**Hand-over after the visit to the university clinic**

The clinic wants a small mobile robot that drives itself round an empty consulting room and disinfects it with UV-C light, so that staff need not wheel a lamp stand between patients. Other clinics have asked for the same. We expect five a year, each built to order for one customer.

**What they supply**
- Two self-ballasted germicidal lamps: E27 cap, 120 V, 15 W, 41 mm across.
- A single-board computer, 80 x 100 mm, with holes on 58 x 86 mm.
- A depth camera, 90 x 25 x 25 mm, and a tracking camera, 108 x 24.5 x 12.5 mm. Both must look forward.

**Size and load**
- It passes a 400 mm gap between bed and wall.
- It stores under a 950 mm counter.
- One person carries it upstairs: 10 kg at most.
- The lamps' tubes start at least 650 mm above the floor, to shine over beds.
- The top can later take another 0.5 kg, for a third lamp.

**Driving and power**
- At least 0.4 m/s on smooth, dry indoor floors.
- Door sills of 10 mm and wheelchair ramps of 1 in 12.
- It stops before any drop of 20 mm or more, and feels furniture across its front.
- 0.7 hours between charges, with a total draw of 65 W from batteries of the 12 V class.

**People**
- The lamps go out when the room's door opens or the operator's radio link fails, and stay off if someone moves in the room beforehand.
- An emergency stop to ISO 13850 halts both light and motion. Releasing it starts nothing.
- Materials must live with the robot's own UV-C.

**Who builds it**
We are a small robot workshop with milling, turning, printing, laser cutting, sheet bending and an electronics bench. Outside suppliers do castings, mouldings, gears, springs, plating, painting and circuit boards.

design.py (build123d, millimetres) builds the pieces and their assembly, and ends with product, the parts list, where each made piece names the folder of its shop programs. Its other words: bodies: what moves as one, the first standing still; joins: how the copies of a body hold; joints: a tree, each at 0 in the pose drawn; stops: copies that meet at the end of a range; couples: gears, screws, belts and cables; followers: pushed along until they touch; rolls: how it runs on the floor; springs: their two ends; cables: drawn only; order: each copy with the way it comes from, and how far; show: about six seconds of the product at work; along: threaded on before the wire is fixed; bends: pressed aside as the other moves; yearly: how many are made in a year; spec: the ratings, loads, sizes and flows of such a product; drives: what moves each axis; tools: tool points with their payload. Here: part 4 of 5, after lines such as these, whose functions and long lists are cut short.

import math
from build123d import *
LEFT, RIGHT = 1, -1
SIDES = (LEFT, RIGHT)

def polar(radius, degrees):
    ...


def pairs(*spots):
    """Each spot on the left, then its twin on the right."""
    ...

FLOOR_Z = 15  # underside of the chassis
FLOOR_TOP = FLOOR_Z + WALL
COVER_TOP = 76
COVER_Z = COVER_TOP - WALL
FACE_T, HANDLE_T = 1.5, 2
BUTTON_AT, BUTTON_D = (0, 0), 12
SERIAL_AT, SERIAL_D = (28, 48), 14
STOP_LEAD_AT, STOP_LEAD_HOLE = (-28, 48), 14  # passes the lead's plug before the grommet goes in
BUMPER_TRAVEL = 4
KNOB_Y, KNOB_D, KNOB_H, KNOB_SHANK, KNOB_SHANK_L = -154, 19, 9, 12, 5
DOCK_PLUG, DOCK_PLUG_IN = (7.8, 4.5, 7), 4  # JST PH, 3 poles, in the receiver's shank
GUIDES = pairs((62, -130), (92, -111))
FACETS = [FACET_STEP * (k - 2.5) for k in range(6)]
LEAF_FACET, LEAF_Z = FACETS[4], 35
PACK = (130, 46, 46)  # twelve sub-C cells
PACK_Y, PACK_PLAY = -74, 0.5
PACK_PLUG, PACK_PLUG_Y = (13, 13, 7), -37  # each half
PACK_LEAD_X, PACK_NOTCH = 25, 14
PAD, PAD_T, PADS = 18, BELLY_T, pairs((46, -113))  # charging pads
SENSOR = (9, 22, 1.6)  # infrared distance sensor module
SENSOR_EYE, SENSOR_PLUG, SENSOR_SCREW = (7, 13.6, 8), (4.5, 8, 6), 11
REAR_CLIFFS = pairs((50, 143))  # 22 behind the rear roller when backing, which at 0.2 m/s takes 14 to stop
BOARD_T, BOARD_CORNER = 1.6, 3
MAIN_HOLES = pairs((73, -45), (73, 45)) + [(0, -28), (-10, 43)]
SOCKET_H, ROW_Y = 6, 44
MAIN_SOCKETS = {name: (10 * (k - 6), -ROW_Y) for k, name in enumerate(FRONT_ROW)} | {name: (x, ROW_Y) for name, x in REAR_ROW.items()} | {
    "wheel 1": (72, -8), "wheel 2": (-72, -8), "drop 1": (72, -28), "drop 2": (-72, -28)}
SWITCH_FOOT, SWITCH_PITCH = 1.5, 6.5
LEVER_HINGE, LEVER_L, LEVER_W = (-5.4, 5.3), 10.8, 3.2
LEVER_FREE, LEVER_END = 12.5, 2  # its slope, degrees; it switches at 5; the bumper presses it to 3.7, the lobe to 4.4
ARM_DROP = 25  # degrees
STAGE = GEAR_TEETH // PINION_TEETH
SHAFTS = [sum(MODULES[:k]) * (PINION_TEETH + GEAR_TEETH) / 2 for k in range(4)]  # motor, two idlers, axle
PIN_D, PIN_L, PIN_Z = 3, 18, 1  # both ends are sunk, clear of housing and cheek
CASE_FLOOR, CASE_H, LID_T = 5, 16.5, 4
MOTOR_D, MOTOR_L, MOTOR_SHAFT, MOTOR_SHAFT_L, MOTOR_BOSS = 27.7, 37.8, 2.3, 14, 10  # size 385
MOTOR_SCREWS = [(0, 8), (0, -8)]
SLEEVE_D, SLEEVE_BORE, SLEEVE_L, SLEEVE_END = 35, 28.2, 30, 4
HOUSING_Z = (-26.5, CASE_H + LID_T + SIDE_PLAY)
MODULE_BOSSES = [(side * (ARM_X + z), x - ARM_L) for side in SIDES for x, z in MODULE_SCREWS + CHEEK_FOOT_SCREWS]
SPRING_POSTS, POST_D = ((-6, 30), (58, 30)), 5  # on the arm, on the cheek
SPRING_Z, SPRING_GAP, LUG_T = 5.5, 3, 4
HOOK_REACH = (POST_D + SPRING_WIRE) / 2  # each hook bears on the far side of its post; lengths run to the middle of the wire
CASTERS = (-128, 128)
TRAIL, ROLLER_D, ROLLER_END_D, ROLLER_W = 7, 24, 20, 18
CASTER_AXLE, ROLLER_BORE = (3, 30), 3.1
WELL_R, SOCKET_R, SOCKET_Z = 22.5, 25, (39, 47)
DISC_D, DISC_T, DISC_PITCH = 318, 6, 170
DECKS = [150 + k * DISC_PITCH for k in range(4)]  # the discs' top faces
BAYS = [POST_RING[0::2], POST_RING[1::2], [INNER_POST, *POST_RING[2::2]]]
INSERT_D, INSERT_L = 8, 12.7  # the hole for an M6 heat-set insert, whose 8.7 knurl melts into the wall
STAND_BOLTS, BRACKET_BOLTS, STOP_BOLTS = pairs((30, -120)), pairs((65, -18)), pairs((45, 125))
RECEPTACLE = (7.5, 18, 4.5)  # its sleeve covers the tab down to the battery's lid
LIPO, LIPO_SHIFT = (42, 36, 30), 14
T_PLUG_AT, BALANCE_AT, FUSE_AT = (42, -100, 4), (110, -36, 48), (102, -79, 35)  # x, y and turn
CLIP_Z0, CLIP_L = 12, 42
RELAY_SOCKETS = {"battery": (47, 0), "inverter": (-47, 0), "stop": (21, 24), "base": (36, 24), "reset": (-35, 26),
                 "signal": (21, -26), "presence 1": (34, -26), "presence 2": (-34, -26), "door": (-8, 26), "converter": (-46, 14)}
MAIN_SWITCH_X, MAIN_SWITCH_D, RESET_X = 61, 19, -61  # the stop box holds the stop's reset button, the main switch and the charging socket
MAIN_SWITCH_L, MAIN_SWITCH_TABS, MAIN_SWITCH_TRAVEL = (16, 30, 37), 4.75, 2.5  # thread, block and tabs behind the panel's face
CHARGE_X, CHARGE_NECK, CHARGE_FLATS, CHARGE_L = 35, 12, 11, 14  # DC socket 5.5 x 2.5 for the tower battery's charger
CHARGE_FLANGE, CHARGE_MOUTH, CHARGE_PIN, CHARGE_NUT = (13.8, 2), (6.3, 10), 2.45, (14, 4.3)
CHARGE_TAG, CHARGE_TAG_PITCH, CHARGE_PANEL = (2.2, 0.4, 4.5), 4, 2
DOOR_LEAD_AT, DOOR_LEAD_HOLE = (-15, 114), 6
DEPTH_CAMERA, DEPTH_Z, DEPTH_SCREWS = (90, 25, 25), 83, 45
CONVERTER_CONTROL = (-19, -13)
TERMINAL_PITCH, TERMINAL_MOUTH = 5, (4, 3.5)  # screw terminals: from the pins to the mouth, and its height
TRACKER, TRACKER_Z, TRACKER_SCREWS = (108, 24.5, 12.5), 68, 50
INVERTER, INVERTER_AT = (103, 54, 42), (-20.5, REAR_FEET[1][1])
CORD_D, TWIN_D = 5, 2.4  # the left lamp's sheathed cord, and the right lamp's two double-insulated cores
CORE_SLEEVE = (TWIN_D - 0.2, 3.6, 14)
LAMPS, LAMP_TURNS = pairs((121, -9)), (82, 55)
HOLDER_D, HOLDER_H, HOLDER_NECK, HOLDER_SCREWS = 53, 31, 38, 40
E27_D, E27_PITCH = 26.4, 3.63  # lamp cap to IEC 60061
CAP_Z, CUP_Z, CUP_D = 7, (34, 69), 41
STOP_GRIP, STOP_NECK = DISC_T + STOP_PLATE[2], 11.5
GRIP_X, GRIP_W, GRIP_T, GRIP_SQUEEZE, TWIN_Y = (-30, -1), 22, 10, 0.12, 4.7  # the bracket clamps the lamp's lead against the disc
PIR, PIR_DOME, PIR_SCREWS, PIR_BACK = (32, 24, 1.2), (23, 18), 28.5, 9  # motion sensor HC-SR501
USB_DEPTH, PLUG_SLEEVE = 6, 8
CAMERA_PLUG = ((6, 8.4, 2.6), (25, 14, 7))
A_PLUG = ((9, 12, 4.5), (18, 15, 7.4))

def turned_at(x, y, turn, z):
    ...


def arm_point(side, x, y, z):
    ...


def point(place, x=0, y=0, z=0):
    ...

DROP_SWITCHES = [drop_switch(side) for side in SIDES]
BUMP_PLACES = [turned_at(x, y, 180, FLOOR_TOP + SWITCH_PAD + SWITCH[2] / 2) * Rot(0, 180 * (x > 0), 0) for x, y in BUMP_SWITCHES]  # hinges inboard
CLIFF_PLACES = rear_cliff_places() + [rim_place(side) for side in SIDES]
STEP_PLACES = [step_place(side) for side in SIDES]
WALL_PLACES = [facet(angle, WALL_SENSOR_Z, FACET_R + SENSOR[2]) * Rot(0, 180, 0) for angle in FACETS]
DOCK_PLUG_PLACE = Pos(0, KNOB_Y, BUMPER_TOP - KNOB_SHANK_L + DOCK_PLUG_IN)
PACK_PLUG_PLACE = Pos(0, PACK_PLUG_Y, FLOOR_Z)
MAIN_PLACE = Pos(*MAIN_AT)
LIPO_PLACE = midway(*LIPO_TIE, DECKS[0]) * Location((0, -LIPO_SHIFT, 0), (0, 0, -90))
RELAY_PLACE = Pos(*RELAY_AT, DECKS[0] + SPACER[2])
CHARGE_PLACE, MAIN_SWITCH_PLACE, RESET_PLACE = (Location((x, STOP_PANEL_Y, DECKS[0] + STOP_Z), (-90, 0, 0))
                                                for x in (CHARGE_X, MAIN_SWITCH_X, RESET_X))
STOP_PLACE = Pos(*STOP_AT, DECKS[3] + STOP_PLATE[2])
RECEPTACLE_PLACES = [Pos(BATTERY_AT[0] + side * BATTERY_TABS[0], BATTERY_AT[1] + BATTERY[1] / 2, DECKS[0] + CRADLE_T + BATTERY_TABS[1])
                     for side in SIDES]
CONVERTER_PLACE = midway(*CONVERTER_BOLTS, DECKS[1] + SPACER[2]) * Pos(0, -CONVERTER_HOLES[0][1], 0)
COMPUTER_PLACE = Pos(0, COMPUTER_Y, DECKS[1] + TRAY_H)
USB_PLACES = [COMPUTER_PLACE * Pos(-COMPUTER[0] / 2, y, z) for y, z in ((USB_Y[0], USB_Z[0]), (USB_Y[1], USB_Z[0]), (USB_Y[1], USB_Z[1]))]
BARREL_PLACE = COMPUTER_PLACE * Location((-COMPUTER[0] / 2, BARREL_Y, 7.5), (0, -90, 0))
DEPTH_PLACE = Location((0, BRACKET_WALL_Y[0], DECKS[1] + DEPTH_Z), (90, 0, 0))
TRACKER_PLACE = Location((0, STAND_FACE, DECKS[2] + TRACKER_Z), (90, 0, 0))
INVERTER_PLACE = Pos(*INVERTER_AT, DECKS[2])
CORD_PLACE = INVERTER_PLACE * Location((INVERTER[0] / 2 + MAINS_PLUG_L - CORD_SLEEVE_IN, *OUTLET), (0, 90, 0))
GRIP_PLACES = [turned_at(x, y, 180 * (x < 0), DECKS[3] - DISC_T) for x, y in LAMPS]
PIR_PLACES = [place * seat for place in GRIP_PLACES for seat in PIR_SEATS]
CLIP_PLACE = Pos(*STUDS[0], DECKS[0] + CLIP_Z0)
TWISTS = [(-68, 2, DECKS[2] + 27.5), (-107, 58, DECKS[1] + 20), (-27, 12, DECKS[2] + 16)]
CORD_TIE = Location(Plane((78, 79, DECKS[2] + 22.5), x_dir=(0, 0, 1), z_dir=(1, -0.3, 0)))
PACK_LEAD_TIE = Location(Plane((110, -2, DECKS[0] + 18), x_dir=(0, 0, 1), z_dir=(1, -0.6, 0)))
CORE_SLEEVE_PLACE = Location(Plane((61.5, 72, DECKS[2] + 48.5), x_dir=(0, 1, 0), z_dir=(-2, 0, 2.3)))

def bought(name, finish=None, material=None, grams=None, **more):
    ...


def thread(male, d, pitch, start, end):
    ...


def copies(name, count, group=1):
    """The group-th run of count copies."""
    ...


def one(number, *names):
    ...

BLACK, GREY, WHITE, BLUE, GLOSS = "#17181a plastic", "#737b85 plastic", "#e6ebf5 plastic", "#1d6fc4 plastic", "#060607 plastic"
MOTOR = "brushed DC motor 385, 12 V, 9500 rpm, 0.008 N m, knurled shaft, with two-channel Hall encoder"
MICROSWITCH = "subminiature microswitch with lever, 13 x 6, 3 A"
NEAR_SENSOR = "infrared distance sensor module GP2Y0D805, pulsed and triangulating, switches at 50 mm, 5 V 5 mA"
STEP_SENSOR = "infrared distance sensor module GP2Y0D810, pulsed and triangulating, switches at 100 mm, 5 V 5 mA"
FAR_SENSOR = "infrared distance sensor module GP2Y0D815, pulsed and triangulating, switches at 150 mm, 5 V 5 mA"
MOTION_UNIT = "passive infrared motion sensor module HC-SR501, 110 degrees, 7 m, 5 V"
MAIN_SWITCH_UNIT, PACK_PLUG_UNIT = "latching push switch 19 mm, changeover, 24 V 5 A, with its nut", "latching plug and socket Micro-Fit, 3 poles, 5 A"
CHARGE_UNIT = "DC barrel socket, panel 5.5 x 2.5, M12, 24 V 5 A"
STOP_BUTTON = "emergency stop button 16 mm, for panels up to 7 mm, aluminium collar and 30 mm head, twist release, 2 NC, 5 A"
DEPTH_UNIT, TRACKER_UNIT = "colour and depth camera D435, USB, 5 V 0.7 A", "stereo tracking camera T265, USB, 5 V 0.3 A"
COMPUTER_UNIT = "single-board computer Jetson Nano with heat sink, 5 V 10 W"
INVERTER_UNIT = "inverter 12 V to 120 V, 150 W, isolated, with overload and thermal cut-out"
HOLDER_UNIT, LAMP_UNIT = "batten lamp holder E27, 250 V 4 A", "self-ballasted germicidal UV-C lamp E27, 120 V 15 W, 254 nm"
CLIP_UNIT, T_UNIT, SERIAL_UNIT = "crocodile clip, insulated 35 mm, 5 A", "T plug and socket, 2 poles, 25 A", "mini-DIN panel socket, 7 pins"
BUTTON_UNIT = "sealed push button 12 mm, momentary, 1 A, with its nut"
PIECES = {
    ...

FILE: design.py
    # Fasteners; motor screws, hub screws and standoff bolts carry a nylon patch.
    # The nuts and bolts of posts and lamp guards are set with medium thread locker.
    **{name: bought(size, "zinc steel") for size, names in {
        "TAPPING 2.9x13": ("Cover screw", "Cheek screw"),
        "TAPPING 2.9x9.5": ("Board screw", "Face screw", "Cheek post screw", "Caster screw"),
        "TAPPING 2.9x6.5": ("Leaf screw", "Arm post screw"),
        "TAPPING 2.2x9.5": ("Lid screw", "Cap screw", "Computer screw"),
        "TAPPING 2.2x6.5": ("Cliff screw", "Wall screw", "Step screw"),
        "TAPPING 1.9x9.5": ("Motion screw",),
        "ISO7045 M1.6x10": ("Bump screw",),
        "ISO7045 M1.6x12": ("Drop screw",),
        "ISO7045 M3x8": ("Hub screw", "Depth screw", "Tracking screw"),
        "ISO7045 M4x16": ("Bracket bolt", "Tray bolt", "Stand bolt", "Inverter bolt"),
        "ISO7045 M4x20": ("Relay bolt", "Stop bolt", "Converter bolt", "Holder bolt"),
        "ISO7045 M4x25": ("Stud",),
        "ISO4762 M2.5x12": ("Motor screw",),
        "ISO4762 M6x90": ("Standoff bolt",),
        "ISO4017 M8x20": ("Top bolt",),
        "ISO10642 M3x12": ("Pad screw",),
        "ISO10642 M4x16": ("Battery tray bolt",),
        "ISO4032 M1.6": ("Bump nut", "Drop nut"),
        "ISO4032 M3": ("Pad nut",),
        "ISO4032 M4": ("Stud nut", "Relay nut", "Stop box nut", "Bracket nut", "Tray nut", "Converter nut", "Stand nut", "Inverter nut",
                       "Battery tray nut"),
        "ISO4032 M6": ("Guard nut",),
        "ISO4032 M8": ("Lower nut", "Upper nut"),
        "DIN137 M3": ("Pad washer", "Hub washer"),
        "DIN6799 5": ("Stem clip",),
        "BEARING 686": ("Bearing outer ring", "Bearing inner ring")}.items() for name in names},
    **{name: bought(f"countersunk tapping screw ISO 7050 ST{d} x 13, zinc steel", "zinc steel", "steel", grams,
                    threads=[thread(True, d, -pitch, (0, 0, -13), (0, 0, -2))])
       for name, d, pitch, grams in (("Module screw", 2.9, 1.1, 0.55), ("Bottom screw", 2.9, 1.1, 0.55), ("Strip screw", 2.2, 0.8, 0.3))},
    **{name: bought(f"knurled dowel pin {d} x {length}, hardened steel, knurled 4 long at one end", "steel", "steel", round(0.055 * length, 1))
       for name, (d, length) in (("Gear pin", (PIN_D, PIN_L)), ("Caster axle", CASTER_AXLE))},
    "Post washer": bought("large or penny washer ISO7093 M8, 24 x 2, zinc steel", "zinc steel", "mild steel", 6.2),
    "Standoff washer": bought("large or penny washer ISO7093 M6, 18 x 1.6, zinc steel", "blackened steel", "mild steel", 2.8),
    "Guard washer": bought("large or penny washer ISO7093 M6, 18 x 1.6, zinc steel", "zinc steel", "mild steel", 2.8),
    **{name: bought("large or penny washer ISO7093 M3, 9 x 0.8, zinc steel", "zinc steel", "mild steel", 0.35)
       for name in ("Arm post washer", "Cheek post washer")},
    "Tower insert": bought("knurled heat-set insert M6 x 12.7 for an 8 mm hole, brass", "brass", "brass", 2.9,
                           threads=[thread(False, 6, 1, (0, 0, 0), (0, 0, -INSERT_L))]),
    "Grommet": bought("rubber grommet for a 14 mm hole, 14 x 10, 1.5 mm panel", "black rubber", "rubber", 1.1, flexible=True),
    "Inverter washer": bought("thick washer DIN 7349 M4, 12 x 1.6, zinc steel", "zinc steel", "mild steel", 1.2),
    **{name: bought("round spacer M4 x 5, bore 4.3, outside 8, nylon", "white plastic", "PA6", 0.2) for name in ("Relay spacer", "Converter spacer")},
    "Shaft bush": bought("sintered bronze bush 4 x 8 x 4", "bronze", "sintered bronze", 1),
    "Stem bush": bought("flanged sintered bush 6 x 10 x 10, flange 14 x 2", "bronze", "sintered bronze", 4.3),
    "Pad tag": bought("ring terminal, eye 3.2, tinned brass 0.4 thick", "tin", "brass", 0.2),
    "Battery strap": bought("cable tie 4.8 x 450, nylon, 220 N", "black plastic", "pa66", 2.5, flexible=True),
    **{name: bought(f"cable tie 2.5 x {length}, nylon, 80 N", "black plastic", "pa66", 0.5, flexible=True)
       for name, length in (("Pack tie", 200), ("Lead tie", 160), ("Post tie", 100), ("Tailed tie", 100), ("Cord tie", 100), ("Pack lead tie", 100))},
    "Inverter tie": bought("cable tie 2.5 x 300, nylon, 80 N", "#a4abb4 plastic", "pa66", 0.5, flexible=True),
    "Core sleeve": bought("heat-shrink sleeve, 600 V, 14 long", "black plastic", "soft pvc", 0.1, flexible=True),
    "Lead sleeve": bought("heat-shrink sleeve, 8 long", "white plastic", "soft pvc", 0.1, flexible=True),
    "Cord sleeve": bought("heat-shrink sleeve, glue-lined, 600 V, 12 long", "black plastic", "soft pvc", 0.4, flexible=True),
    "Twist tie": bought("twist tie, plastic-coated wire, 100 long", "#7fb89a plastic", "soft pvc", 0.2, flexible=True),
    # Units of the base
    "Motor": bought(MOTOR, "zinc steel", "steel", 75, threads=[thread(False, 2.5, 0.45, (x, y, 0), (x, y, -4)) for x, y in MOTOR_SCREWS]),
    "Motor shaft": bought(MOTOR, "steel", "steel", 3),
    "Encoder board": bought(MOTOR, "green plastic", "FR4", 3),
    **{name: bought(MICROSWITCH, "black plastic", "pbt", 0.5) for name in ("Bump switch", "Drop switch")},
    **{name: bought(MICROSWITCH, "stainless steel", "stainless steel 301", 0.1) for name in ("Bump lever", "Drop lever")},
    **{f"{name} {part}": bought(unit, *look) for name, unit in (("Cliff", NEAR_SENSOR), ("Wall", FAR_SENSOR), ("Step", STEP_SENSOR))
       for part, look in (("sensor", ("green plastic", "FR4", 1)), ("eye", ("black plastic", "PC", 0.7)))},
    "Dock receiver": bought("all-round infrared receiver with conical lens, 38 kHz, 5 V", "#0c0e11 plastic", "PC", 3),
    "Dock plug": bought("plug JST PH, 3 poles, 2 A", "white plastic", "PA6", 0.2),
    "Base battery": bought("NiMH battery pack 14.4 V 3 Ah, twelve sub-C cells, with resettable fuse and 10k thermistor", BLUE, "steel", 700),
    **{name: bought(PACK_PLUG_UNIT, "black plastic", "PA6", 1.3) for name in ("Pack plug", "Pack socket")},
    **{name: bought(BUTTON_UNIT, "black plastic", "PA6", 3, threads=[thread(True, BUTTON_D, 0.75, (0, 0, -11), (0, 0, -1))])
       for name in ("Power button", "Reset button")},
    "Button cap": bought(BUTTON_UNIT, "grey plastic", "PA6", 0.4),
    "Reset cap": bought(BUTTON_UNIT, BLUE, "PA6", 0.4),
    **{name: bought(BUTTON_UNIT, "nickel", "brass", 1.5, threads=[thread(False, BUTTON_D, 0.75, (0, 0, -3), (0, 0, 0))])
       for name in ("Button nut", "Reset nut")},
    "Serial socket": bought(SERIAL_UNIT, "nickel", "brass", 6, threads=[thread(True, SERIAL_D, 1, (0, 0, -13), (0, 0, -1))]),
    "Serial nut": bought(SERIAL_UNIT, "nickel", "brass", 2, threads=[thread(False, SERIAL_D, 1, (0, 0, -3), (0, 0, 0))]),
    "Serial plug": bought("mini-DIN plug, 7 pins, moulded on a USB serial cable", "black plastic", "PVC", 8),
    # Units of the tower
    "Tower battery": bought("sealed lead-acid battery 12 V 5 Ah, 90 x 70 x 101", "#0d0d0e plastic", "ABS", 1600),
    "Tab receptacle": bought("fully insulated push-on receptacle 4.8 x 0.8, crimped, 15 A", "black plastic", "PA6", 0.9),
    "Lithium pack": bought("lithium polymer pack 11.1 V 1.2 Ah, three 103040 cells, with protection board and thermistor", "#5d6268 plastic", "PVC",
                           90),
    "T plug": bought(T_UNIT, "#a8322a plastic", "PA6", 3),
    "T socket": bought(T_UNIT, "#4a3a36 plastic", "PA6", 2),
    "Balance plug": bought("balance plug JST XH", "white plastic", "PA6", 1),
    "Fuse holder": bought("in-line mini blade fuse holder with 5 A fuse", "black plastic", "PVC", 8),
    "Clip jaws": bought(CLIP_UNIT, "nickel", "mild steel", 2.6),
    "Clip boot": bought(CLIP_UNIT, "#c4462a plastic", "soft pvc", 1.2),
    "Stop button": bought(STOP_BUTTON, "aluminium", "aluminium", 7, threads=[thread(True, 16, 1, (0, 0, -STOP_NECK), (0, 0, -0.5))]),
    "Stop head": bought(STOP_BUTTON, "#b3231c paint", "aluminium", 12),
    "Stop ring": bought(STOP_BUTTON, "grey plastic", "PA6", 1.5, threads=[thread(False, 16, 1, (0, 0, -STOP_GRIP - 4), (0, 0, -STOP_GRIP))]),
    "Stop contacts": bought(STOP_BUTTON, "grey plastic", "PA6", 5),
    "Main switch": bought(MAIN_SWITCH_UNIT, "stainless steel", "stainless steel 304", 21.6,
                          threads=[thread(True, MAIN_SWITCH_D, 1, (0, 0, -MAIN_SWITCH_L[0]), (0, 0, -1))]),
    "Main switch cap": bought(MAIN_SWITCH_UNIT, "stainless steel", "stainless steel 304", 3.6),
    "Main switch nut": bought(MAIN_SWITCH_UNIT, "nickel", "brass", 4.2, threads=[thread(False, MAIN_SWITCH_D, 1, (0, 0, -3), (0, 0, 0))]),
    "Charge socket": bought(CHARGE_UNIT, "black plastic", "PA6", 2, threads=[thread(True, CHARGE_NECK, 1, (0, 0, -CHARGE_L), (0, 0, 0))]),
    "Charge contacts": bought(CHARGE_UNIT, "nickel", "brass", 0.55),
    "Charge nut": bought(CHARGE_UNIT, "nickel", "brass", 2.1,
                         threads=[thread(False, CHARGE_NECK, 1, (0, 0, -CHARGE_PANEL - CHARGE_NUT[1]), (0, 0, -CHARGE_PANEL))]),
    "Door receiver": bought("radio receiver of a supervised wireless door switch and a push button, 868 MHz, 12 V 25 mA, two relay contacts 1 A", BLACK, "ABS", 40),
    "Motion sensor": bought(MOTION_UNIT, "green plastic", "FR4", 5),
    "Motion lens": bought(MOTION_UNIT, "white plastic", "HDPE", 1),
    "Radio": bought("Wi-Fi adapter, USB nano, 2.4 GHz, 5 V 0.15 A", "black plastic", "ABS", 2),
    "Depth camera": bought(DEPTH_UNIT, "aluminium", "aluminium", 66,
                           threads=[thread(False, 3, 0.5, (x, 0, 0), (x, 0, 5)) for x, _ in pairs((DEPTH_SCREWS / 2, 0))]),
    "Depth glass": bought(DEPTH_UNIT, GLOSS, "glass", 4),
    "Depth lens": bought(DEPTH_UNIT, "#30343a plastic", "glass", 0.5),
    "Tracking camera": bought(TRACKER_UNIT, "aluminium", "aluminium", 50,
                              threads=[thread(False, 3, 0.5, (x, 0, 0), (x, 0, 5)) for x, _ in pairs((TRACKER_SCREWS / 2, 0))]),
    "Tracking glass": bought(TRACKER_UNIT, "#14171d plastic", "glass", 4),
    "Tracking lens": bought(TRACKER_UNIT, "#3a3d41 plastic", "glass", 0.5),
    "Depth plug": bought("USB plug, USB-C, moulded on a 4 mm cable", "black plastic", "PVC", 5),
    "Tracking plug": bought("USB 3 plug, micro-B, moulded on a 4 mm cable", BLUE, "PVC", 5),
    "USB plug": bought("USB plug, USB-A, moulded on a 4 mm cable", "black plastic", "PVC", 7),
    "Barrel plug": bought("DC plug 5.5 x 2.1, 5 A", "black plastic", "PVC", 5),
    "Computer": bought(COMPUTER_UNIT, "#15201a plastic", "FR4", 110),
    "Computer sockets": bought(COMPUTER_UNIT, "nickel", "steel", 30),
    "Inverter": bought(INVERTER_UNIT, "#101114 paint", "aluminium", 250),
    "Inverter lid": bought(INVERTER_UNIT, "#4b9be0 paint", "aluminium", 8),
    "Inverter input end": bought(INVERTER_UNIT, BLACK, "ABS V0", 12),
    "Inverter outlet end": bought(INVERTER_UNIT, BLACK, "ABS V0", 10),
    "Inverter screw": bought(INVERTER_UNIT, "zinc steel", "steel", 0.3),
    "Mains plug": bought("rewirable mains plug NEMA 1-15P, 125 V 10 A, with cord grip", BLACK, "PVC", 18),
    "Lamp holder": bought(HOLDER_UNIT, WHITE, "PBT-GF30 V0", 38,
                          threads=[thread(False, 4, 0.7, (0, k * HOLDER_SCREWS / 2, 0), (0, k * HOLDER_SCREWS / 2, 12)) for k in (-1, 1)]),
    "Holder shell": bought(HOLDER_UNIT, "brass", "brass", 8, threads=[thread(False, E27_D, E27_PITCH, (0, 0, 26), (0, 0, CAP_Z + 1))]),
    "Lamp cap": bought(LAMP_UNIT, "nickel", "brass", 6, threads=[thread(True, E27_D, E27_PITCH, (0, 0, CAP_Z + 5), (0, 0, CUP_Z[0] - 3))]),
    "Lamp cup": bought(LAMP_UNIT, WHITE, "PBT-GF30 V0", 14),
    "Lamp ballast": bought(LAMP_UNIT, "#9a6a28 plastic", "FR4", 20),
    "Lamp tube": bought(LAMP_UNIT, "clear", "glass", 16),
    "Lamp electrode": bought(LAMP_UNIT, "nickel", "steel", 0.3),
}

BODIES = {"frame": [], "bumper": one(1, "Bumper", "Bumper window", "Dock receiver", "Dock plug", "Bumper strip") + copies("Strip screw", 10),
          "stop head": ["Stop head-1"], "button cap": ["Button cap-1"], "reset cap": ["Reset cap-1"], "main switch cap": ["Main switch cap-1"]}
TIES = {"Battery strap-1": one(1, "Tower battery", "Bottom disc"), "Pack tie-1": one(1, "Lithium pack", "Bottom disc"),
        "Lead tie-1": ["Bottom disc-1"], "Inverter tie-1": ["Inverter-1", "Middle disc-2"],
        "Post tie-1": ["Top post-2"], "Tailed tie-1": ["Top post-2"], "Post tie-2": ["Post-4"], "Post tie-3": ["Post-4"]}
JOINS = [
    *[[name, "Top cover-1", "press"] for name in copies("Tower insert", 3)],  # knurled, and sunk in hot
    ["Bumper window-1", "Bumper-1", "glue"], ["Dock receiver-1", "Bumper-1", "glue"],
    ["Computer sockets-1", "Computer-1", "solder"], ["Clip jaws-1", "Stud-1", "clamp"],
    *[[*one(n, "Holder shell", "Lamp holder"), "press"] for n in (1, 2)],  # riveted in by the holder's maker
    # The plugs are held by their sockets' spring contacts, and pull out by hand
    ["Serial plug-1", "Serial socket-1", "press"], ["Depth plug-1", "Depth camera-1", "press"], ["Tracking plug-1", "Tracking camera-1", "press"],
    *[[name, "Computer sockets-1", "press"] for name in copies("USB plug", 3) + ["Barrel plug-1", "Radio-1"]],
    ["Mains plug-1", "Inverter outlet end-1", "press"], ["Dock plug-1", "Dock receiver-1", "press"],
    *[[name, "Tower battery-1", "press"] for name in copies("Tab receptacle", 2)],
    ["Cord sleeve-1", "Mains plug-1", "clamp"], ["Pack plug-1", "Bottom plate-1", "rests"],
    *[[tie, held, "tie"] for tie, helds in TIES.items() for held in helds],  # ratchet cable ties, drawn tight
    *[[name, "Bottom disc-1", "rests"] for name in one(1, "T plug", "Balance plug", "Fuse holder")],  # their tied leads keep them there
]
JOINTS = [
    # A knock on one flank also rocks the bumper a little in its slots, and presses that side's switch first
    {"name": "bumper", "type": "slide", "on": "frame", "moves": "bumper", "at": [0, GUIDES[0][1], FLOOR_TOP], "axis": [0, 1, 0],
     "range": [0, BUMPER_TRAVEL]},
    {"name": "stop button", "type": "slide", "on": "frame", "moves": "stop head", "at": point(STOP_PLACE, z=27), "axis": [0, 0, -1], "range": [0, 4]},
    {"name": "power button", "type": "slide", "on": "frame", "moves": "button cap", "at": [*BUTTON_AT, COVER_TOP], "axis": [0, 0, -1],
     "range": [0, 1.5]},
    {"name": "reset button", "type": "slide", "on": "frame", "moves": "reset cap", "at": point(RESET_PLACE), "axis": [0, -1, 0], "range": [0, 1.5]},
    {"name": "main switch", "type": "slide", "on": "frame", "moves": "main switch cap", "at": point(MAIN_SWITCH_PLACE), "axis": [0, -1, 0],
     "range": [0, MAIN_SWITCH_TRAVEL]},
]
STOPS = [{"joint": "bumper", "at": end, "between": ["Bumper strip-1", "Chassis-1"]} for end in (0, BUMPER_TRAVEL)]
COUPLES, FOLLOWERS, SPRINGS, DRIVES, WHEELS = [], [], [], [], []


def hinge(name, on, where, axis, **more):
    return {"name": name, "type": "hinge", "on": on, "moves": name, "at": where, "axis": axis, **more}


for n, (side, hand) in enumerate(zip(SIDES, ("left", "right")), 1):
    Hand, across = hand.capitalize(), [1, 0, 0]
    case, lid, arm, wheel = f"{Hand} gear case-1", f"{Hand} gear lid-1", f"{hand} arm", f"{hand} wheel"
    train = [f"{hand} rotor", f"{hand} first idler", f"{hand} second idler", wheel]
    tyres = [f"Tyre ring-{n}", f"Tyre ring-{n + 2}"]
    BODIES |= {
        arm: [case, lid, *one(n, "Pivot sleeve", "Motor", "Encoder board", "Bearing outer ring", "Shaft bush", "Arm post washer", "Arm post screw"),
              *copies("Lid screw", 4, n), *copies("Motor screw", 2, n), *copies("Gear pin", 2, n)],
        train[0]: one(n, "Motor shaft", "Motor pinion"),
        train[1]: one(n, "First gear", "Second pinion"),
        train[2]: one(n, "Second gear", "Third pinion"),
        wheel: [*one(n, "Wheel shaft", "Output gear", "Bearing inner ring", "Wheel hub", "Hub washer", "Hub screw", "Wheel cap"), *tyres,
                *copies("Cap screw", 3, n)],
        f"{hand} drop lever": [f"Drop lever-{n}"],
        f"{hand} bump lever": [f"Bump lever-{n}"]}
    JOINS += [[*one(n, a, b), "press"] for a, b in (("Motor pinion", "Motor shaft"), ("First gear", "Second pinion"), ("Second gear", "Third pinion"),
                                                   ("Output gear", "Wheel shaft"), ("Bearing inner ring", "Wheel shaft"), ("Wheel hub", "Wheel shaft"))]
    # Pins are knurled; the bearing is shut in between the case's lip and the shaft's shoulder, the bush between collar and cheek.
    JOINS.append([f"Shaft bush-{n}", lid, "press"])
    JOINS += [[name, case, "press"] for name in [f"Bearing outer ring-{n}", *copies("Gear pin", 2, n)]]
    JOINTS += [
        hinge(arm, "frame", arm_point(side, 0, 0, HOUSING_Z[0] / 2), [-1, 0, 0], range=[0, ARM_DROP], lifted=True),
        *[hinge(name, arm, arm_point(side, x, 0, CASE_H / 2), across) for name, x in zip(train, SHAFTS)],
        hinge(f"{hand} drop lever", "frame", point(DROP_SWITCHES[n - 1], *LEVER_HINGE), across, range=[0, LEVER_FREE - LEVER_END]),
        hinge(f"{hand} bump lever", "frame", point(BUMP_PLACES[n - 1], *LEVER_HINGE), [0, 0, side], range=[0, LEVER_FREE - LEVER_END])]
    STOPS += [{"joint": arm, "at": 0, "between": [case, f"{Hand} cheek-1"]}, {"joint": arm, "at": ARM_DROP, "between": [case, f"{Hand} housing-1"]}]
    COUPLES += [{"follows": train[k], "drive": train[k + 1], "ratio": -STAGE, "between": one(n, *pair)}
                for k, pair in ((2, ("Third pinion", "Output gear")), (1, ("Second pinion", "Second gear")), (0, ("Motor pinion", "First gear")))]
    FOLLOWERS += [{"joint": f"{hand} drop lever", "between": [f"Drop lever-{n}", lid], "toward": -1},
                  {"joint": f"{hand} bump lever", "between": [f"Bump lever-{n}", "Bumper strip-1"], "toward": -1}]
    SPRINGS.append({"copy": f"Suspension spring-{n}", **{end: [body, arm_point(side, x - way * HOOK_REACH, y, SPRING_Z)]
                                                        for end, body, (x, y), way in zip(("from", "to"), (arm, "frame"), SPRING_POSTS, (1, -1))}})
    # The driver's current limit sets the peak; the wheels could reach 0.5 m/s, but the controller caps them at 0.4, and at 0.2 backing.
    DRIVES.append({"joint": wheel, "by": one(n, "Motor", "Motor shaft"), "rated": 0.3, "peak": 0.7, "speed": 800, "brake": False})
    WHEELS.append([wheel, *tyres])

for n, (y, end) in enumerate(zip(CASTERS, ("front", "rear")), 1):
    BODIES |= {f"{end} swivel": one(n, "Caster stem", "Stem clip", "Caster fork", "Caster axle"), f"{end} roller": [f"Caster roller-{n}"]}
    # Stem and axle are knurled; the bush's flange is shut in between the stem's collar and the socket.
    JOINS += [[*one(n, a, b), "press"] for a, b in (("Stem bush", "Caster socket"), ("Caster stem", "Caster fork"), ("Caster axle", "Caster fork"))]
    JOINS.append([*one(n, "Stem clip", "Caster stem"), "snap"])
    JOINTS += [hinge(f"{end} swivel", "frame", [0, y, sum(SOCKET_Z) / 2], [0, 0, 1]),
               hinge(f"{end} roller", f"{end} swivel", [0, y + TRAIL, ROLLER_D / 2], [1, 0, 0])]
    WHEELS.append([f"{end} roller", f"Caster roller-{n}"])


# ---- Order of assembly
ABOVE, BELOW, FRONT, REAR = [0, 0, 1], [0, 0, -1], [0, -1, 0], [0, 1, 0]


def put(names, way=None, travel=30):
    return {"put": [names] if isinstance(names, str) else names, **({"from": way, "travel": travel} if way else {})}


def tied(name):
    return {"put": [name], "in_place": "tied"}

def group(name, way, travel, *steps):
    """Built on the bench, then put in."""
    return [{"group": name, "steps": [s for step in steps for s in (step if isinstance(step, list) else [step])]}, put("@" + name, way, travel)]


def outward(angle):
    return [round(v, 4) for v in polar(1, angle - 90)] + [0]


def facing(place, way=1):
    """The way that a place's z axis points."""
    return [round(way * v, 4) for v in place.z_axis.direction]


def module_steps(n, side, Hand):
    out, inward = [side, 0, 0], [-side, 0, 0]

    def pressed(name, first, second, way, copy=n):
        return group(f"{Hand} {name}", out, 40, put(f"{first}-{copy}"), put(f"{second}-{n}", way, 35))

    arm = group(f"{Hand} arm", out, 80, put(f"{Hand} gear case-1"),
                put(one(n, "Bearing outer ring", "Bearing inner ring"), out), put(copies("Gear pin", 2, n), out), put(f"Pivot sleeve-{n}", inward),
                group(f"{Hand} motor", inward, 60, put(one(n, "Motor", "Motor shaft", "Encoder board")), put(f"Motor pinion-{n}", out)),
                put(copies("Motor screw", 2, n), out),
                pressed("axle", "Wheel shaft", "Output gear", inward), pressed("first idler", "First gear", "Second pinion", out),
                pressed("second idler", "Second gear", "Third pinion", inward), pressed("lid", f"{Hand} gear lid", "Shaft bush", out, 1),
                put(f"Arm post washer-{n}", out), put(copies("Lid screw", 4, n) + [f"Arm post screw-{n}"], out),
                group(f"{Hand} wheel", inward, 30, put(f"Wheel hub-{n}"), put(f"Tyre ring-{n}", inward), put(f"Tyre ring-{n + 2}", inward),
                      put(f"Wheel cap-{n}", inward), put(copies("Cap screw", 3, n), inward)),
                put(f"Hub washer-{n}", inward), put(f"Hub screw-{n}", inward))
    cheek = group(f"{Hand} cheek", out, 40, put(f"{Hand} cheek-1"), put(one(n, "Drop switch", "Drop lever"), inward),
                  put(copies("Drop screw", 2, n), out), put(copies("Drop nut", 2, n), inward),
                  put(f"Cheek post washer-{n}", inward), put(f"Cheek post screw-{n}", inward))
    return group(f"{Hand} module", BELOW, 80, put(f"{Hand} housing-1"), arm, cheek, put(copies("Cheek screw", 2, n), out),
                 put(f"Suspension spring-{n}", ABOVE))


def caster_steps(n):
    fork = group(f"fork {n}", BELOW, 50, put(f"Caster fork-{n}"), put(f"Caster stem-{n}", ABOVE), put(f"Caster roller-{n}", REAR),
                 put(f"Caster axle-{n}", [1, 0, 0], 45))
    return group(f"caster {n}", ABOVE, 80, put(f"Caster socket-{n}"), put(f"Stem bush-{n}", BELOW, 40), fork, put(f"Stem clip-{n}", [-1, 0, 0], 15))


def post_steps(bay):
    posts = copies("Post", 3, bay) if bay < len(BAYS) else copies("Top post", 3)
    return [put(copies("Post washer", 3, bay), ABOVE), put(posts, ABOVE), put(copies("Post washer", 3, bay + 3), BELOW),
            put(copies("Lower nut", 3, bay), BELOW)]


def bracket_steps(n):
    sensors = [step for k in (2 * n - 1, 2 * n) for step in (put(one(k, "Motion sensor", "Motion lens"), facing(PIR_PLACES[k - 1])),
                                                            put(copies("Motion screw", 2, k), facing(PIR_PLACES[k - 1])))]
    return group(f"sensor bracket {n}", BELOW, 30, put(f"Sensor bracket-{n}"), sensors)


def guard_steps(n):
    return group(f"lamp guard {n}", ABOVE, 40, put(f"Lamp guard-{n}"), put(copies("Guard nut", 2, n), BELOW))


def lamp_parts(n):
    return one(n, "Lamp cap", "Lamp cup", "Lamp ballast") + copies("Lamp tube", 2, n) + copies("Lamp electrode", 2, n)


ORDER = [
    put("Chassis-1"),
    *caster_steps(1), *caster_steps(2), put(copies("Caster screw", 4), BELOW),
    *module_steps(1, LEFT, "Left"), *module_steps(2, RIGHT, "Right"), put(copies("Module screw", len(MODULE_BOSSES)), BELOW),
    put(copies("Charging pad", 2), BELOW), put(copies("Pad screw", 2), BELOW), put(copies("Pad tag", 2), ABOVE, 60),
    put(copies("Pad washer", 2), ABOVE, 60),
    put(copies("Pad nut", 2), ABOVE, 60),
    *[put(one(n, "Bump switch", "Bump lever"), ABOVE, 60) for n in (1, 2)], put(copies("Bump screw", 4), BELOW),
    put(copies("Bump nut", 4), ABOVE, 60),
    *[put(one(n + 1, "Cliff sensor", "Cliff eye"), ABOVE, 60) for n in range(4)], put(copies("Cliff screw", 4), ABOVE, 60),
    *[step for n, angle in enumerate(FACETS, 1)
      for step in (put(one(n, "Wall sensor", "Wall eye"), outward(angle)), put(f"Wall screw-{n}", outward(angle)))],
    *[put(names, facing(place, -1)) for n, place in enumerate(STEP_PLACES, 1) for names in (one(n, "Step sensor", "Step eye"), f"Step screw-{n}")],
    *[put(names, outward(side * LEAF_FACET)) for n, side in enumerate(SIDES, 1) for names in (f"Leaf spring-{n}", copies("Leaf screw", 2, n))],
    put("Main board-1", ABOVE, 40), put(copies("Board screw", len(MAIN_HOLES)), ABOVE, 40),
    put("Base battery-1", BELOW, 60), put(one(1, "Pack plug", "Pack socket"), BELOW), put("Bottom plate-1", BELOW),
    put(copies("Bottom screw", 4), BELOW),
    *group("cover", ABOVE, 40, put("Top cover-1"), put(copies("Tower insert", 3), ABOVE), put("Centre panel-1", ABOVE),
           put(one(1, "Power button", "Button cap"), ABOVE), put("Button nut-1", BELOW),
           put("Serial socket-1", ABOVE), put("Serial nut-1", BELOW), put("Grommet-1", ABOVE)),
    put(copies("Cover screw", 10), ABOVE), put("Face plate-1", ABOVE), put(copies("Face screw", 3), ABOVE), put("Handle ring-1", ABOVE),
    *group("bumper", FRONT, 170, put("Bumper-1"), put("Bumper window-1", FRONT, 100), put("Dock receiver-1", ABOVE), put("Dock plug-1", BELOW)),
    put("Bumper strip-1", BELOW), put(copies("Strip screw", 10), BELOW),
    put("Serial plug-1", ABOVE), put(copies("Standoff", 3), ABOVE), put(copies("Standoff core", 3), ABOVE, 80),
    put(copies("Standoff washer", 3, 2), ABOVE),
    *group("first level", ABOVE, 60, put("Bottom disc-1"), put(copies("Stud", 2), BELOW), put(copies("Stud nut", 2), ABOVE),
           put(copies("Relay spacer", 4), ABOVE), put("Relay board-1", ABOVE), put(copies("Relay bolt", 4), ABOVE),
           put(copies("Relay nut", 4), BELOW),
           group("stop", ABOVE, 60, put("Stop box-1"), put(one(1, "Charge socket", "Charge contacts"), REAR), put("Charge nut-1", FRONT),
                 put(one(1, "Main switch", "Main switch cap"), REAR, 45), put("Main switch nut-1", FRONT, 45),
                 put(one(1, "Reset button", "Reset cap"), REAR), put("Reset nut-1", FRONT)),
           put(copies("Stop bolt", 2), ABOVE), put("Door receiver-1", BELOW), put(copies("Stop box nut", 2), BELOW),
           put("Battery tray-1", ABOVE), put(copies("Battery tray bolt", 2), ABOVE), put(copies("Battery tray nut", 2), BELOW),
           post_steps(1), put("Tower battery-1", ABOVE, 200), tied("Battery strap-1"), put(copies("Tab receptacle", 2), REAR, 15),
           put("Lithium pack-1", ABOVE, 80), tied("Pack tie-1")),
    put(copies("Standoff washer", 3), ABOVE), put(copies("Standoff bolt", 3), ABOVE, 100),
    put(one(1, "T plug", "T socket"), ABOVE), put(one(1, "Balance plug", "Fuse holder"), ABOVE), tied("Lead tie-1"),
    tied("Pack lead tie-1"), {"put": ["Lead sleeve-1"], "in_place": "threaded"},
    put(one(1, "Clip jaws", "Clip boot"), ABOVE),
    put(copies("Post washer", 3, 7), ABOVE),
    *group("second level", ABOVE, 40, put("Middle disc-1"), put("Camera bracket-1", ABOVE), put(copies("Bracket bolt", 4), BELOW),
           put(copies("Bracket nut", 4), ABOVE, 110),
           put(one(1, "Depth camera", "Depth glass") + copies("Depth lens", 4), FRONT), put(copies("Depth screw", 2), REAR),
           put("Depth plug-1", [-1, 0, 0]),
           put("Computer tray-1", ABOVE), put(copies("Tray bolt", 4), ABOVE), put(copies("Tray nut", 4), BELOW), post_steps(2),
           put(one(1, "Computer", "Computer sockets"), ABOVE, 180), put(copies("Computer screw", 4), ABOVE),
           put(copies("Converter spacer", 2), ABOVE), put("Converter board-1", ABOVE), put(copies("Converter bolt", 2), ABOVE),
           put(copies("Converter nut", 2), BELOW)),
    put(copies("Upper nut", 3, 1), ABOVE), put(copies("USB plug", 3) + ["Barrel plug-1", "Radio-1"], [-1, 0, 0], 15), tied("Post tie-2"),
    tied("Post tie-3"),
    put(copies("Post washer", 3, 8), ABOVE),
    *group("third level", ABOVE, 40, put("Middle disc-2"), put("Camera stand-1", ABOVE), put(copies("Stand bolt", 2), BELOW),
           put(copies("Stand nut", 2), ABOVE, 90),
           put(one(1, "Tracking camera", "Tracking glass") + copies("Tracking lens", 2), FRONT), put(copies("Tracking screw", 2), REAR),
           put(one(1, "Inverter", "Inverter lid", "Inverter input end", "Inverter outlet end") + copies("Inverter screw", 8), ABOVE, 60),
           put("Inverter bolt-1", ABOVE, 50), put("Inverter washer-1", BELOW), put("Inverter nut-1", BELOW), tied("Inverter tie-1"), post_steps(3)),
    put(copies("Upper nut", 3, 2), ABOVE), put("Tracking plug-1", [-1, 0, 0]), put("Mains plug-1", [1, 0, 0], 15),
    put("Cord sleeve-1", [1, 0, 0], 15), tied("Post tie-1"), tied("Tailed tie-1"),
    put(copies("Post washer", 3, 9), ABOVE),
    *group("top level", ABOVE, 40, put("Top disc-1"), *[put(one(n, "Lamp holder", "Holder shell"), ABOVE) for n in (1, 2)],
           bracket_steps(1), bracket_steps(2), put(copies("Holder bolt", 4), BELOW),
           put("Stop plate-1", ABOVE), put(one(1, "Stop button", "Stop head"), ABOVE), put("Stop ring-1", BELOW), put("Stop contacts-1", BELOW),
           put(copies("Guard washer", 4), ABOVE), guard_steps(1), guard_steps(2), put(copies("Guard washer", 4, 2), BELOW),
           put(copies("Guard nut", 4, 2), BELOW)),
    put(copies("Top bolt", 3), ABOVE), put(lamp_parts(1), ABOVE, 40), put(lamp_parts(2), ABOVE, 40),
    {"put": ["Core sleeve-1"], "in_place": "threaded"}, tied("Cord tie-1"), *[tied(name) for name in copies("Twist tie", len(TWISTS))],
]

# ---- Electrics
# Rails
#   14.4 V, 3.2 A peak   base battery > pack plug > main board: 4 A fuse > power latch, which the power button switches on (on the dock,
#                        the controller), and the controller off (by the same button, or under 12 V)
#   20 V, 1.25 A         dock (a plain supply) > pads > step-down charger on the main board, which reads the pack's current, volts and
#                        thermistor, and ends the charge by them
#   14.4 V drive, 3 A    power latch > stop lead > relay board: latch relay > second contact of the stop button > the two motor drivers
#   5 V, 0.15 A          power latch or dock, each by a diode > converter on the main board > controller, sensors, encoders
#   11.1 V, 1.5 A        lithium pack > T plug > converter board: 3 A fuse > power transistor, which is off unless the relay board has
#                        its supply from the main switch; the pack is charged by its T and balance plugs
#   5 V, 3 A             converter board > barrel plug > computer > USB > both cameras and the radio
#   12 V, 3.2 A          tower battery > 5 A fuse > main switch > relay board: latch relay > lamp relay > soft start > inverter
#   13.8 V, 1.5 A        lead-acid charger > socket on the stop box > main switch, in its off position > 5 A fuse > tower battery
#   120 V, 0.25 A        inverter (isolated) > mains plug > cord grips in the sensor brackets > both lamp holders
# Drivers and inputs
#   each motor           its own H-bridge on the main board, limited to 1.5 A, by the six-core wheel lead
#   motor relay          on the main board, held by the drive rail; as that falls, its two changeover contacts part the motors from their
#                        bridges and short them
#   each encoder         two controller inputs, by the same lead
#   distance sensors     cliff, step and wall: one input each, by a three-core lead; the dock receiver likewise
#   bump, drop switches  one input each, by a pair of cores; the power button likewise
#   stop button          its first contact drops both relays, its second cuts the drive rail; both boards' controllers read the result
#   reset button         pulls in the latch relay, which then holds itself; releasing the stop button starts nothing
#   lamp relay           the relay board's controller closes it after a warning beep, and holds it while the computer's signal lead pulses;
#                        should it weld, the controller reads its contact on an analogue input and drops the latch relay
#   door receiver        12 V by a four-core lead, on which each of its two contacts returns the 12 V. The door's contact lies in the lamp
#                        relay's coil, and opens when the room's door does or the door's sender falls silent. The controller reads it too, and
#                        waits for a new start. The search button's contact goes to an input; the lamps stay off until it has closed and the
#                        door has then shut, within a minute. Both senders, charger and dock stay with the room.
#   motion sensors       one input each, by a five-core lead to each bracket. They count only while the robot stands: for 30 s before it lights,
#                        and at each halt. A broken signal or ground core reads as a person; a fifth core brings the 5 V back from the farther
#                        sensor to an input, and without it the lamps stay off.
#   lithium pack         a three-core lead brings its volts to the relay board's controller, which sends the robot home at 10.5 V,
#                        has the computer shut down at 9.9 V, and then turns the converter off by the same lead
#   radio                starts and stops the robot from outside the room; the computer pulses only while the operator's link answers
#   computer to base     USB serial cable into the socket on the centre panel; a resistor in each line spares the end that is switched off
BLACK_LEAD, RED_LEAD, PALE_LEAD, OLIVE_LEAD = "black rubber", "#8c2f28 plastic", "#b9b6cf plastic", "#a9b592 plastic"
POLES = ((-1, BLACK_LEAD), (1, RED_LEAD))
VH_PITCH = 3.96
OUT_LEFT, OUT_RIGHT = [1, 0, 0], [-1, 0, 0]
LEAD_Z = 67  # where the base's leads cross the battery well


def lead(d, finish, leaves, way, arrives, ends=("frame", "frame")):
    """A cable through the points of its way; between its ends it heads midway between the stretch before and the stretch after."""
    spots = [Vector(*spot) for spot in way]
    headings = [Vector(*leaves), *[(b - a).normalized() + (c - b).normalized() for a, b, c in zip(spots, spots[1:], spots[2:])], Vector(*arrives)]
    bodies = [ends[0], *["frame"] * (len(way) - 2), ends[1]]
    return {"d": d, "finish": finish, "through": [[body, [round(v, 2) for v in spot], [round(v, 3) for v in heading.normalized()]]
                                                  for body, spot, heading in zip(bodies, spots, headings)]}


def beside(way, x=0, y=0, z=0):
    """The same way, shifted for one core of a pair."""
    return [[v + shift for v, shift in zip(spot, (x, y, z))] for spot in way]


def socket(name, x=0, y=0):
    return point(MAIN_PLACE * Pos(x, y, 0), *MAIN_SOCKETS[name], BOARD_T + SOCKET_H)


def terminal(place, spot, pole):
    """The mouth of a screw terminal that faces the nearer end of its board."""
    return point(place, spot[0] + math.copysign(TERMINAL_MOUTH[0], spot[0]), spot[1] + pole * TERMINAL_PITCH / 2, BOARD_T + TERMINAL_MOUTH[1])


def front_lead(name, way, arrives, d=2, x=0, body="frame"):
    """From the main board's front row, over the battery well."""
    x, y, z = socket(name, x)
    return lead(d, BLACK_LEAD, ABOVE, [(x, y, z), (x, y - 5, LEAD_Z - 5), (x, y - 20, LEAD_Z), *way], arrives, ("frame", body))


def rear_lead(name, way, arrives, d=2, x=0, finish=BLACK_LEAD):
    """From the main board's rear row, into the bay behind it."""
    x, y, z = socket(name, x)
    return lead(d, finish, ABOVE, [(x, y, z), (x, y + 7, z + 9), *way], arrives)


def sensor_plug(place):
    return point(place, z=SENSOR[2] + SENSOR_PLUG[2])


# The base's leads
# Each loop leaves 150 or more, so that the cover or the bumper is plugged in before it goes on.
DOCK_LOOP = [(12, -98, LEAD_Z), (30, -108, 61), (70, -107, 53), (96, -96, 46), (92, -108, 38), (60, -120, 42), (30, -128, 55), (8, -141, 58)]
SERIAL_LOOP = [(15, 96, 58), (36, 112, 57), (60, 98, 57), (60, 66, 60), (48, 38, 58), (33, 42, 57)]
BUMP_WAY = [(43, -32, 59), (56, -39, 60), (80, -56, 64), (87, -80, 60)]  # under the other leads, and past the battery well's corner
BUTTON_LOOP = [(0, 96, 58), (-22, 110, 57), (-46, 96, 57), (-20, 70, 62), (-8, 24, 57)]
CABLES = [
    *[front_lead(f"wall {n}", [point(place, 0, 12, 38), sensor_plug(place)], outward(angle))
      for n, (place, angle) in enumerate(zip(WALL_PLACES, FACETS), 1)],
    *[front_lead(f"step {n}", [(side * 31, -110, LEAD_Z), (side * 39, -136, LEAD_Z + 1.5), sensor_plug(place)], facing(place, -1))
      for n, (place, side) in enumerate(zip(STEP_PLACES, SIDES), 1)],
    *[rear_lead(f"cliff {n}", [(x, y - 35, LEAD_Z), (x, y - 8, LEAD_Z - 3), sensor_plug(CLIFF_PLACES[n - 1])], BELOW)
      for n, (x, y) in enumerate(REAR_CLIFFS, 1)],
    *[front_lead(f"cliff {n}", [(side * 92, -76, LEAD_Z), (side * 116, -95, LEAD_Z - 2), sensor_plug(CLIFF_PLACES[n - 1])], BELOW)
      for n, side in enumerate(SIDES, 3)],
    *[front_lead("dock", [*beside(DOCK_LOOP, z=0.55 * x), (x, KNOB_Y + 2, 63), point(DOCK_PLUG_PLACE, x, 0, -DOCK_PLUG[2])], ABOVE, 1, x, "bumper")
      for x in (-2, 0, 2)],
    rear_lead("serial", [*SERIAL_LOOP, (*SERIAL_AT, COVER_TOP + FACE_T - 13)], ABOVE),
    *[rear_lead("button", [*beside(BUTTON_LOOP, z=0.7 * k), (2.5 * k, 5, 57), (2.5 * k, 0, COVER_TOP + FACE_T - 15)], ABOVE, 1.2, k, colour)
      for k, colour in POLES],
]
# Thermistor, minus and plus of the pack, whose poles' leads run along its rounded lower edge; their plug comes out of its bay with it.
PACK_EDGE = (PACK_Y + PACK[1] / 2 - 2, FLOOR_Z + 2)
for k, colour, pole in zip((-1, 0, 1), (OLIVE_LEAD, BLACK_LEAD, RED_LEAD), (0, -1, 1)):
    way_in = LEFT if pole < 1 else RIGHT
    from_pack = [(pole * (PACK[0] / 2 - 2), *PACK_EDGE), (PACK_LEAD_X - way_in * 20, *PACK_EDGE), (PACK_LEAD_X - way_in * 9, *PACK_EDGE),
                 (PACK_LEAD_X + 2 * k, PACK_EDGE[0] + 7, 19 - 2 * k), (22 + k, 3 * k - 39, 19)]
    pack_end, board_end = (point(PACK_PLUG_PLACE, way * PACK_PLUG[0], 3 * k, PACK_PLUG[2] / 2) for way in (1, -1))
    x, y, z = socket("pack", VH_PITCH * k)
    under_board = beside([(-26, -34, 24), (-29, -24, 34), (-46, 10, 35), (-57, 62, 35)], x=2 * k)
    CABLES += [lead(1.6, colour, [way_in, 0, 0], [*from_pack, pack_end], OUT_RIGHT),
               lead(1.6, colour, OUT_RIGHT, [board_end, *under_board, (x, y + 17, 46), (x, y + 8, 58), (x, y, z)], BELOW)]
for n, (side, hand) in enumerate(zip(SIDES, ("left", "right")), 1):
    pad_x, pad_y = PADS[n - 1]
    encoder = arm_point(side, -9.75, 5.5, -SLEEVE_END - MOTOR_L - 6.5)
    # The loop lets the module come out below, far enough to pull its plug.
    from_wheel = [encoder, (side * 78, -65, 57), (side * 84, -42, 62), (side * 88, -8, 50), (side * 88, 28, 48), (side * 78, 42, 58),
                  (side * 70, 22, 66)]
    from_pad = [(pad_x - side * 9, pad_y, FLOOR_TOP + 0.4), (side * 37, pad_y, 52), (side * 34, -102, 67), (side * 31 + 2, -90, 69.5),
                (side * 20 + 15, -40, 69), (44 + 4 * side, 16, 65), (54 + 2 * side, 50, 61)]
    CABLES += [lead(4, BLACK_LEAD, ABOVE, [*from_wheel, socket(f"wheel {n}")], BELOW, (f"{hand} arm", "frame")),
               lead(2, (RED_LEAD, BLACK_LEAD)[n - 1], ABOVE, [*from_pad, socket("pads", 2 * side)], BELOW)]
    for k, colour in POLES:
        drop, bump = (point(switch[n - 1], 5 * k, -SWITCH_FOOT - 3, 0.6) for switch in (DROP_SWITCHES, BUMP_PLACES))
        under_spring = [arm_point(side, x + 0.7 * k, y, z) for x, y, z in ((13, 33 - 1.5 * k, 17), (17, 23, 12), (16, 23, -4), (16, 27, -23))]
        drop_loop = [(side * 94, -30 + k, 68), (side * 92, 8 + k, 66), (side * 80, 6, 68 + k), (side * 74, -10 - k, 62)]
        to_bump = [(side * x, y, z) for x, y, z in beside(BUMP_WAY, x=0.7 * k, y=0.7 * k)]
        CABLES += [lead(1.2, colour, [0, 1, 0.3], [drop, *under_spring, *drop_loop, socket(f"drop {n}", y=-k)], BELOW),
                   lead(1.2, BLACK_LEAD, ABOVE, [socket(f"bump {n}", side * k), *to_bump, (*bump[:2], 46), bump], BELOW)]


def over(disc_number, *spots):
    """Points of a way, with their heights above that disc."""
    return [(x, y, DECKS[disc_number - 1] + z) for x, y, z in spots]


def relay_socket(name, x=0):
    return point(RELAY_PLACE * Pos(x, 0, 0), *RELAY_SOCKETS[name], BOARD_T + SOCKET_H)


# Ends of the tower's leads
TAB_PLUS, TAB_MINUS = (point(place, y=RECEPTACLE[1]) for place in RECEPTACLE_PLACES)
BATTERY_PLUS, BATTERY_MINUS = (terminal(RELAY_PLACE, RELAY_SOCKETS["battery"], k) for k in (-1, 1))
SWITCH_IN, SWITCH_OUT, SWITCH_OFF = (point(MAIN_SWITCH_PLACE, k * MAIN_SWITCH_TABS, 0, -MAIN_SWITCH_L[2]) for k in (1, 0, -1))
CHARGE_PLUS, CHARGE_MINUS = (point(CHARGE_PLACE, 0, y, -CHARGE_L - CHARGE_TAG[2]) for y in (0, -CHARGE_TAG_PITCH))
USB_ENDS = [point(place, -A_PLUG[1][0] - PLUG_SLEEVE) for place in USB_PLACES]
DEPTH_END, TRACKER_END = (point(place, -size[0] / 2 - CAMERA_PLUG[1][0] - PLUG_SLEEVE, 0, USB_DEPTH)
                          for place, size in ((DEPTH_PLACE, DEPTH_CAMERA), (TRACKER_PLACE, TRACKER)))
T_PLACE, FUSE_PLACE, BALANCE_PLACE = (turned_at(*spot, DECKS[0]) for spot in (T_PLUG_AT, FUSE_AT, BALANCE_AT))
CORD_END, INVERTER_IN = point(CORD_PLACE), point(INVERTER_PLACE, -INVERTER[0] / 2, -10, 20)
PIR_HEADERS = [point(place, 0, -10, -PIR_BACK) for place in PIR_PLACES]
THROUGH_FUSE = [*polar(-1, FUSE_AT[2]), 0]

# Their ways
PACK_WAY = [point(LIPO_PLACE, LIPO[0] / 2, -5, 20), point(PACK_LEAD_TIE, -1.25),
            *over(1, (130, -24, 10), (125, -46, 6), (102, -58, 4), (85, -74, 3), (74, -88, 3), (62, -98, 3)), point(T_PLACE, 4, 0, 3)]
BALANCE_WAY = [point(LIPO_PLACE, LIPO[0] / 2, -10, 8), *over(1, (106, -10, 7), (106, -24, 4)), point(BALANCE_PLACE, 0, 2.5, 2)]
TO_CONVERTER = over(2, (15, 6, -12), (17, 12, 14), (32, 20, 100), (80, 2, 148), (111, -43, 155), *[(121.5, -60.5, z) for z in (139, 128, 40, 26)])
FEED_WAY = [point(T_PLACE, -12, 0, 3), *over(1, (18, -100, 12), (13, -96, 40), (11, -90, 78), (10, -30, 112)), *TO_CONVERTER,
            *over(2, (119, -50, 11))]
CONTROL_WAY = [relay_socket("converter"), *over(1, (-40, 80, 46), (14, 54, 92), (22, 20, 132)), *beside(TO_CONVERTER, x=-2.8, y=1.5),
               *over(2, (118.5, -58.4, 21), (116, -50, 17), (126, -31, 22), (130.5, -18, 24)), point(CONVERTER_PLACE, *CONVERTER_CONTROL, BOARD_T + SOCKET_H)]
BARREL_RISE = over(2, (97, 48, 18), (98, 54, 40))
BARREL_WAY = [*over(2, (70, 36, 62), (20, 22, 46), (-40, 20, 30), (-80, 20, 30), (-94, 33, 23), (-82, 43, 18)), point(BARREL_PLACE, z=26)]
TO_FUSE = [TAB_PLUS, *over(1, (42, 43, 58), (58, 39, 56), (72, 16, 52), (80, -14, 45), (95, -46, 27), (116, -58, 14)), point(FUSE_PLACE, 12, 0, 7)]
FROM_FUSE = [point(FUSE_PLACE, -12, 0, 7),
             *over(1, (84, -91, 4.5), (70, -93, 10), (58, -78, 15), (54, -50, 38), (56, 10, 40), (65, 64, 34)), SWITCH_IN]
SWITCHED_WAY = [SWITCH_OUT, *over(1, (61, 86, 29), (72, 72, 22), (65, 70, 11)), BATTERY_PLUS]
RETURN_WAY = [TAB_MINUS, *over(1, (-18, 50, 58), (40, 60, 54), (76, 76, 34), (68, 77, 12)), BATTERY_MINUS]
CLIP_WAY = [point(CLIP_PLACE, z=CLIP_L), *over(1, (-33, -117, 88), (-38, -60, 112), (-36, 18, 90), (-35, 43, 70)), TAB_MINUS]
CHARGE_WAYS = [[CHARGE_PLUS, *over(1, (37, 104, 35), (44, 88, 39), (54, 87, 33)), SWITCH_OFF],
               [CHARGE_MINUS, *over(1, (36, 105, 42), (50, 90, 47), (75, 84, 36), (70, 81, 13)), BATTERY_MINUS]]
DOOR_WAY = [*over(1, *[(*DOOR_LEAD_AT, z) for z in (-DISC_T, 12)], (-14, 112, 19), (-11.5, 106.5, 21.5), (-9, 101, 19)), relay_socket("door")]
INVERTER_WAY = [*over(1, (-66, 70, 20), (-48, 56, 60), (-14, 22, 125)), *over(2, (-11, 14, -3), (-4, 16, 50), (4, 14, 130)),
                *over(3, (2, 14, -3), (-10, 30, 12), (-58, 50, 6), (-84, 58, 10), (-86, 73, 19)), INVERTER_IN]
LAMP_WAYS = [[point(CORD_TIE, -1.2, 0, z) for z in (-4, 4)] + over(3, (98, 68, 20), (111, 59.5, 29), (115.5, 59.4, 47), (111, 59, 70), (92, 62, 88),
                                                                   (84, 44, 112), (58, 16, 136), (58, -5, 156)),
             [point(CORD_TIE, 2.3, 0, z) for z in (-4, 3)] + over(3, (85, 75, 32), (76, 72, 39))]
TWIN_BOWS = {-1: [point(CORE_SLEEVE_PLACE, z=z) for z in (-3, 0, CORE_SLEEVE[2], CORE_SLEEVE[2] + 3)], 1: over(3, (67, 74, 48), (60, 73, 60))}
TWIN_WAY = over(3, (54, 70, 80), (30, 52, 128), (-24, 8, 152), (-58, -8, 161))
STOP_WAY = [*over(1, (35, 88, 26), (22, 62, 34), (0, 36, 30), (-8, 21, 14), (-8, 19, -3), (-24, 42, -45)),
            (*STOP_LEAD_AT, COVER_TOP + 6), (*STOP_LEAD_AT, COVER_Z), (-33, 55, 61)]
# From the stop button's contacts down through the middle discs, to one four-pole plug
STOP_BUTTON_WAY = [point(STOP_PLACE, z=-STOP_NECK - 18.5), *over(3, (20, 133, 100), *[(*STOP_BOLTS[0], z) for z in (50, 15, -9)]),
                   *over(2, *[(*STOP_BOLTS[0], z) for z in (15, -9)], (38, 116, -60)), *over(1, (22, 98, 55)), relay_socket("stop")]
LOOP_WAY = [*beside(TWISTS[:1], -2, -2), *beside(TWISTS[:1], 2, 2)]
TWIST_WAY = [*beside(TWISTS[1:2], y=-3), *beside(TWISTS[1:2], y=3)]
SERIAL_WAY = [(*SERIAL_AT, COVER_TOP + FACE_T + 30), *over(1, (19, 34, -24), (9, 19, -3), (10, 22, 70), (6, 4, 140)),
              *over(2, (-2, 6, -3), (-20, 18, 13), (-45, 25, 14), (-74, 34, 11), (-98, 39, 14)), *beside(TWIST_WAY, z=-2), *over(2, (-92, 76, 16))]
DEPTH_WAY = [DEPTH_END, *over(2, (-104, 2, 80), (-121, 28, 66), (-115, 34, 38)), *beside(TWIST_WAY, z=2), *over(2, (-96, 86, 23))]

TRACKER_WAY = [TRACKER_END, *over(3, (-112, -134, 63), (-122, -110, 57), (-104, -67, 45)), *beside(LOOP_WAY, z=2),
               *over(3, (-46, 15, 27)), *beside(TWISTS[2:], x=1, z=2),
               *over(3, (-4, 4, 11), (4, -22, 7), (-24, -52, 4), (-61, -66, 5), (-88, -76, 4), (-108, -54, 9), (-101, -30, 18)),
               *beside(LOOP_WAY, z=-2), *over(3, (-48, 15, 22)), *beside(TWISTS[2:], x=-1, z=-2), *over(3, (-13, 10, 3), (-8, 8, -20)),
               *over(2, (-30, 24, 95), (-85, 70, 55), (-104, 96, 30), (-88, 99, 16))]
SIGNAL_WAY = [point(COMPUTER_PLACE, -15.5, -22, 10), *over(2, (-12, 40, 44), (4, 24, 30), (8, 19, -3), (18, 36, -80)), relay_socket("signal")]


def gripped(place, d, y=0):
    """Along a groove of the sensor bracket, and up through the disc into the lamp holder."""
    along = [point(place, x, y, (GRIP_SQUEEZE - 1) * d / 2) for x in (GRIP_X[0] - 10, GRIP_X[0], -15)]
    return [*along, point(place, -3.5, 0.7 * y, 2.5), point(place, 0, 0.3 * y, DISC_T + CAP_Z - 1.5)]


CABLES += [
    lead(2.4, BLACK_LEAD, OUT_LEFT, BALANCE_WAY, [1, -1, 0]),
    lead(3, BLACK_LEAD, REAR, TO_FUSE, THROUGH_FUSE),
    lead(3, BLACK_LEAD, THROUGH_FUSE, FROM_FUSE, REAR),
    lead(3, BLACK_LEAD, FRONT, SWITCHED_WAY, OUT_RIGHT),
    lead(3, BLACK_LEAD, REAR, RETURN_WAY, OUT_RIGHT),
    lead(2.4, BLACK_LEAD, ABOVE, CLIP_WAY, FRONT),
    lead(2, RED_LEAD, FRONT, CHARGE_WAYS[0], REAR),
    lead(2, BLACK_LEAD, FRONT, CHARGE_WAYS[1], OUT_RIGHT),
    lead(2.4, BLACK_LEAD, ABOVE, DOOR_WAY, BELOW),
    lead(2, BLACK_LEAD, ABOVE, CONTROL_WAY, BELOW),
    lead(4, BLACK_LEAD, ABOVE, [*SERIAL_WAY, USB_ENDS[0]], OUT_LEFT),
    lead(4, BLUE, OUT_RIGHT, [*TRACKER_WAY, USB_ENDS[1]], OUT_LEFT),
    lead(4, BLACK_LEAD, OUT_RIGHT, [*DEPTH_WAY, USB_ENDS[2]], OUT_LEFT),
    lead(2, BLACK_LEAD, ABOVE, SIGNAL_WAY, BELOW),
    lead(4, RED_LEAD, BELOW, STOP_BUTTON_WAY, BELOW),
    lead(CORD_D, PALE_LEAD, OUT_LEFT, [*beside([CORD_END], z=-1.2), *LAMP_WAYS[0], *gripped(GRIP_PLACES[0], CORD_D)], ABOVE),
]
# The motion sensors' leads climb behind the top front post
for n, (side, rear, front) in enumerate(zip(SIDES, (1, 2), (0, 3)), 1):
    x = 4.9 + 1.4 * side
    up = [*over(1, (side * 23, 40, 46), (x, 22, 140)), *over(2, (x, 21, 30), (x, 21, 150)),
          *over(3, (x, 21, 20), (x, 21, 100), (x + side * 14, 19, 132), (side * 62, 6, 138))]
    link = [PIR_HEADERS[rear], *over(3, (side * 72, LAMPS[0][1], 138)), PIR_HEADERS[front]]
    CABLES += [lead(2.6, BLACK_LEAD, ABOVE, [relay_socket(f"presence {n}"), *up, PIR_HEADERS[rear]], facing(PIR_PLACES[rear])),
               lead(2, BLACK_LEAD, facing(PIR_PLACES[rear], -1), link, facing(PIR_PLACES[front]))]
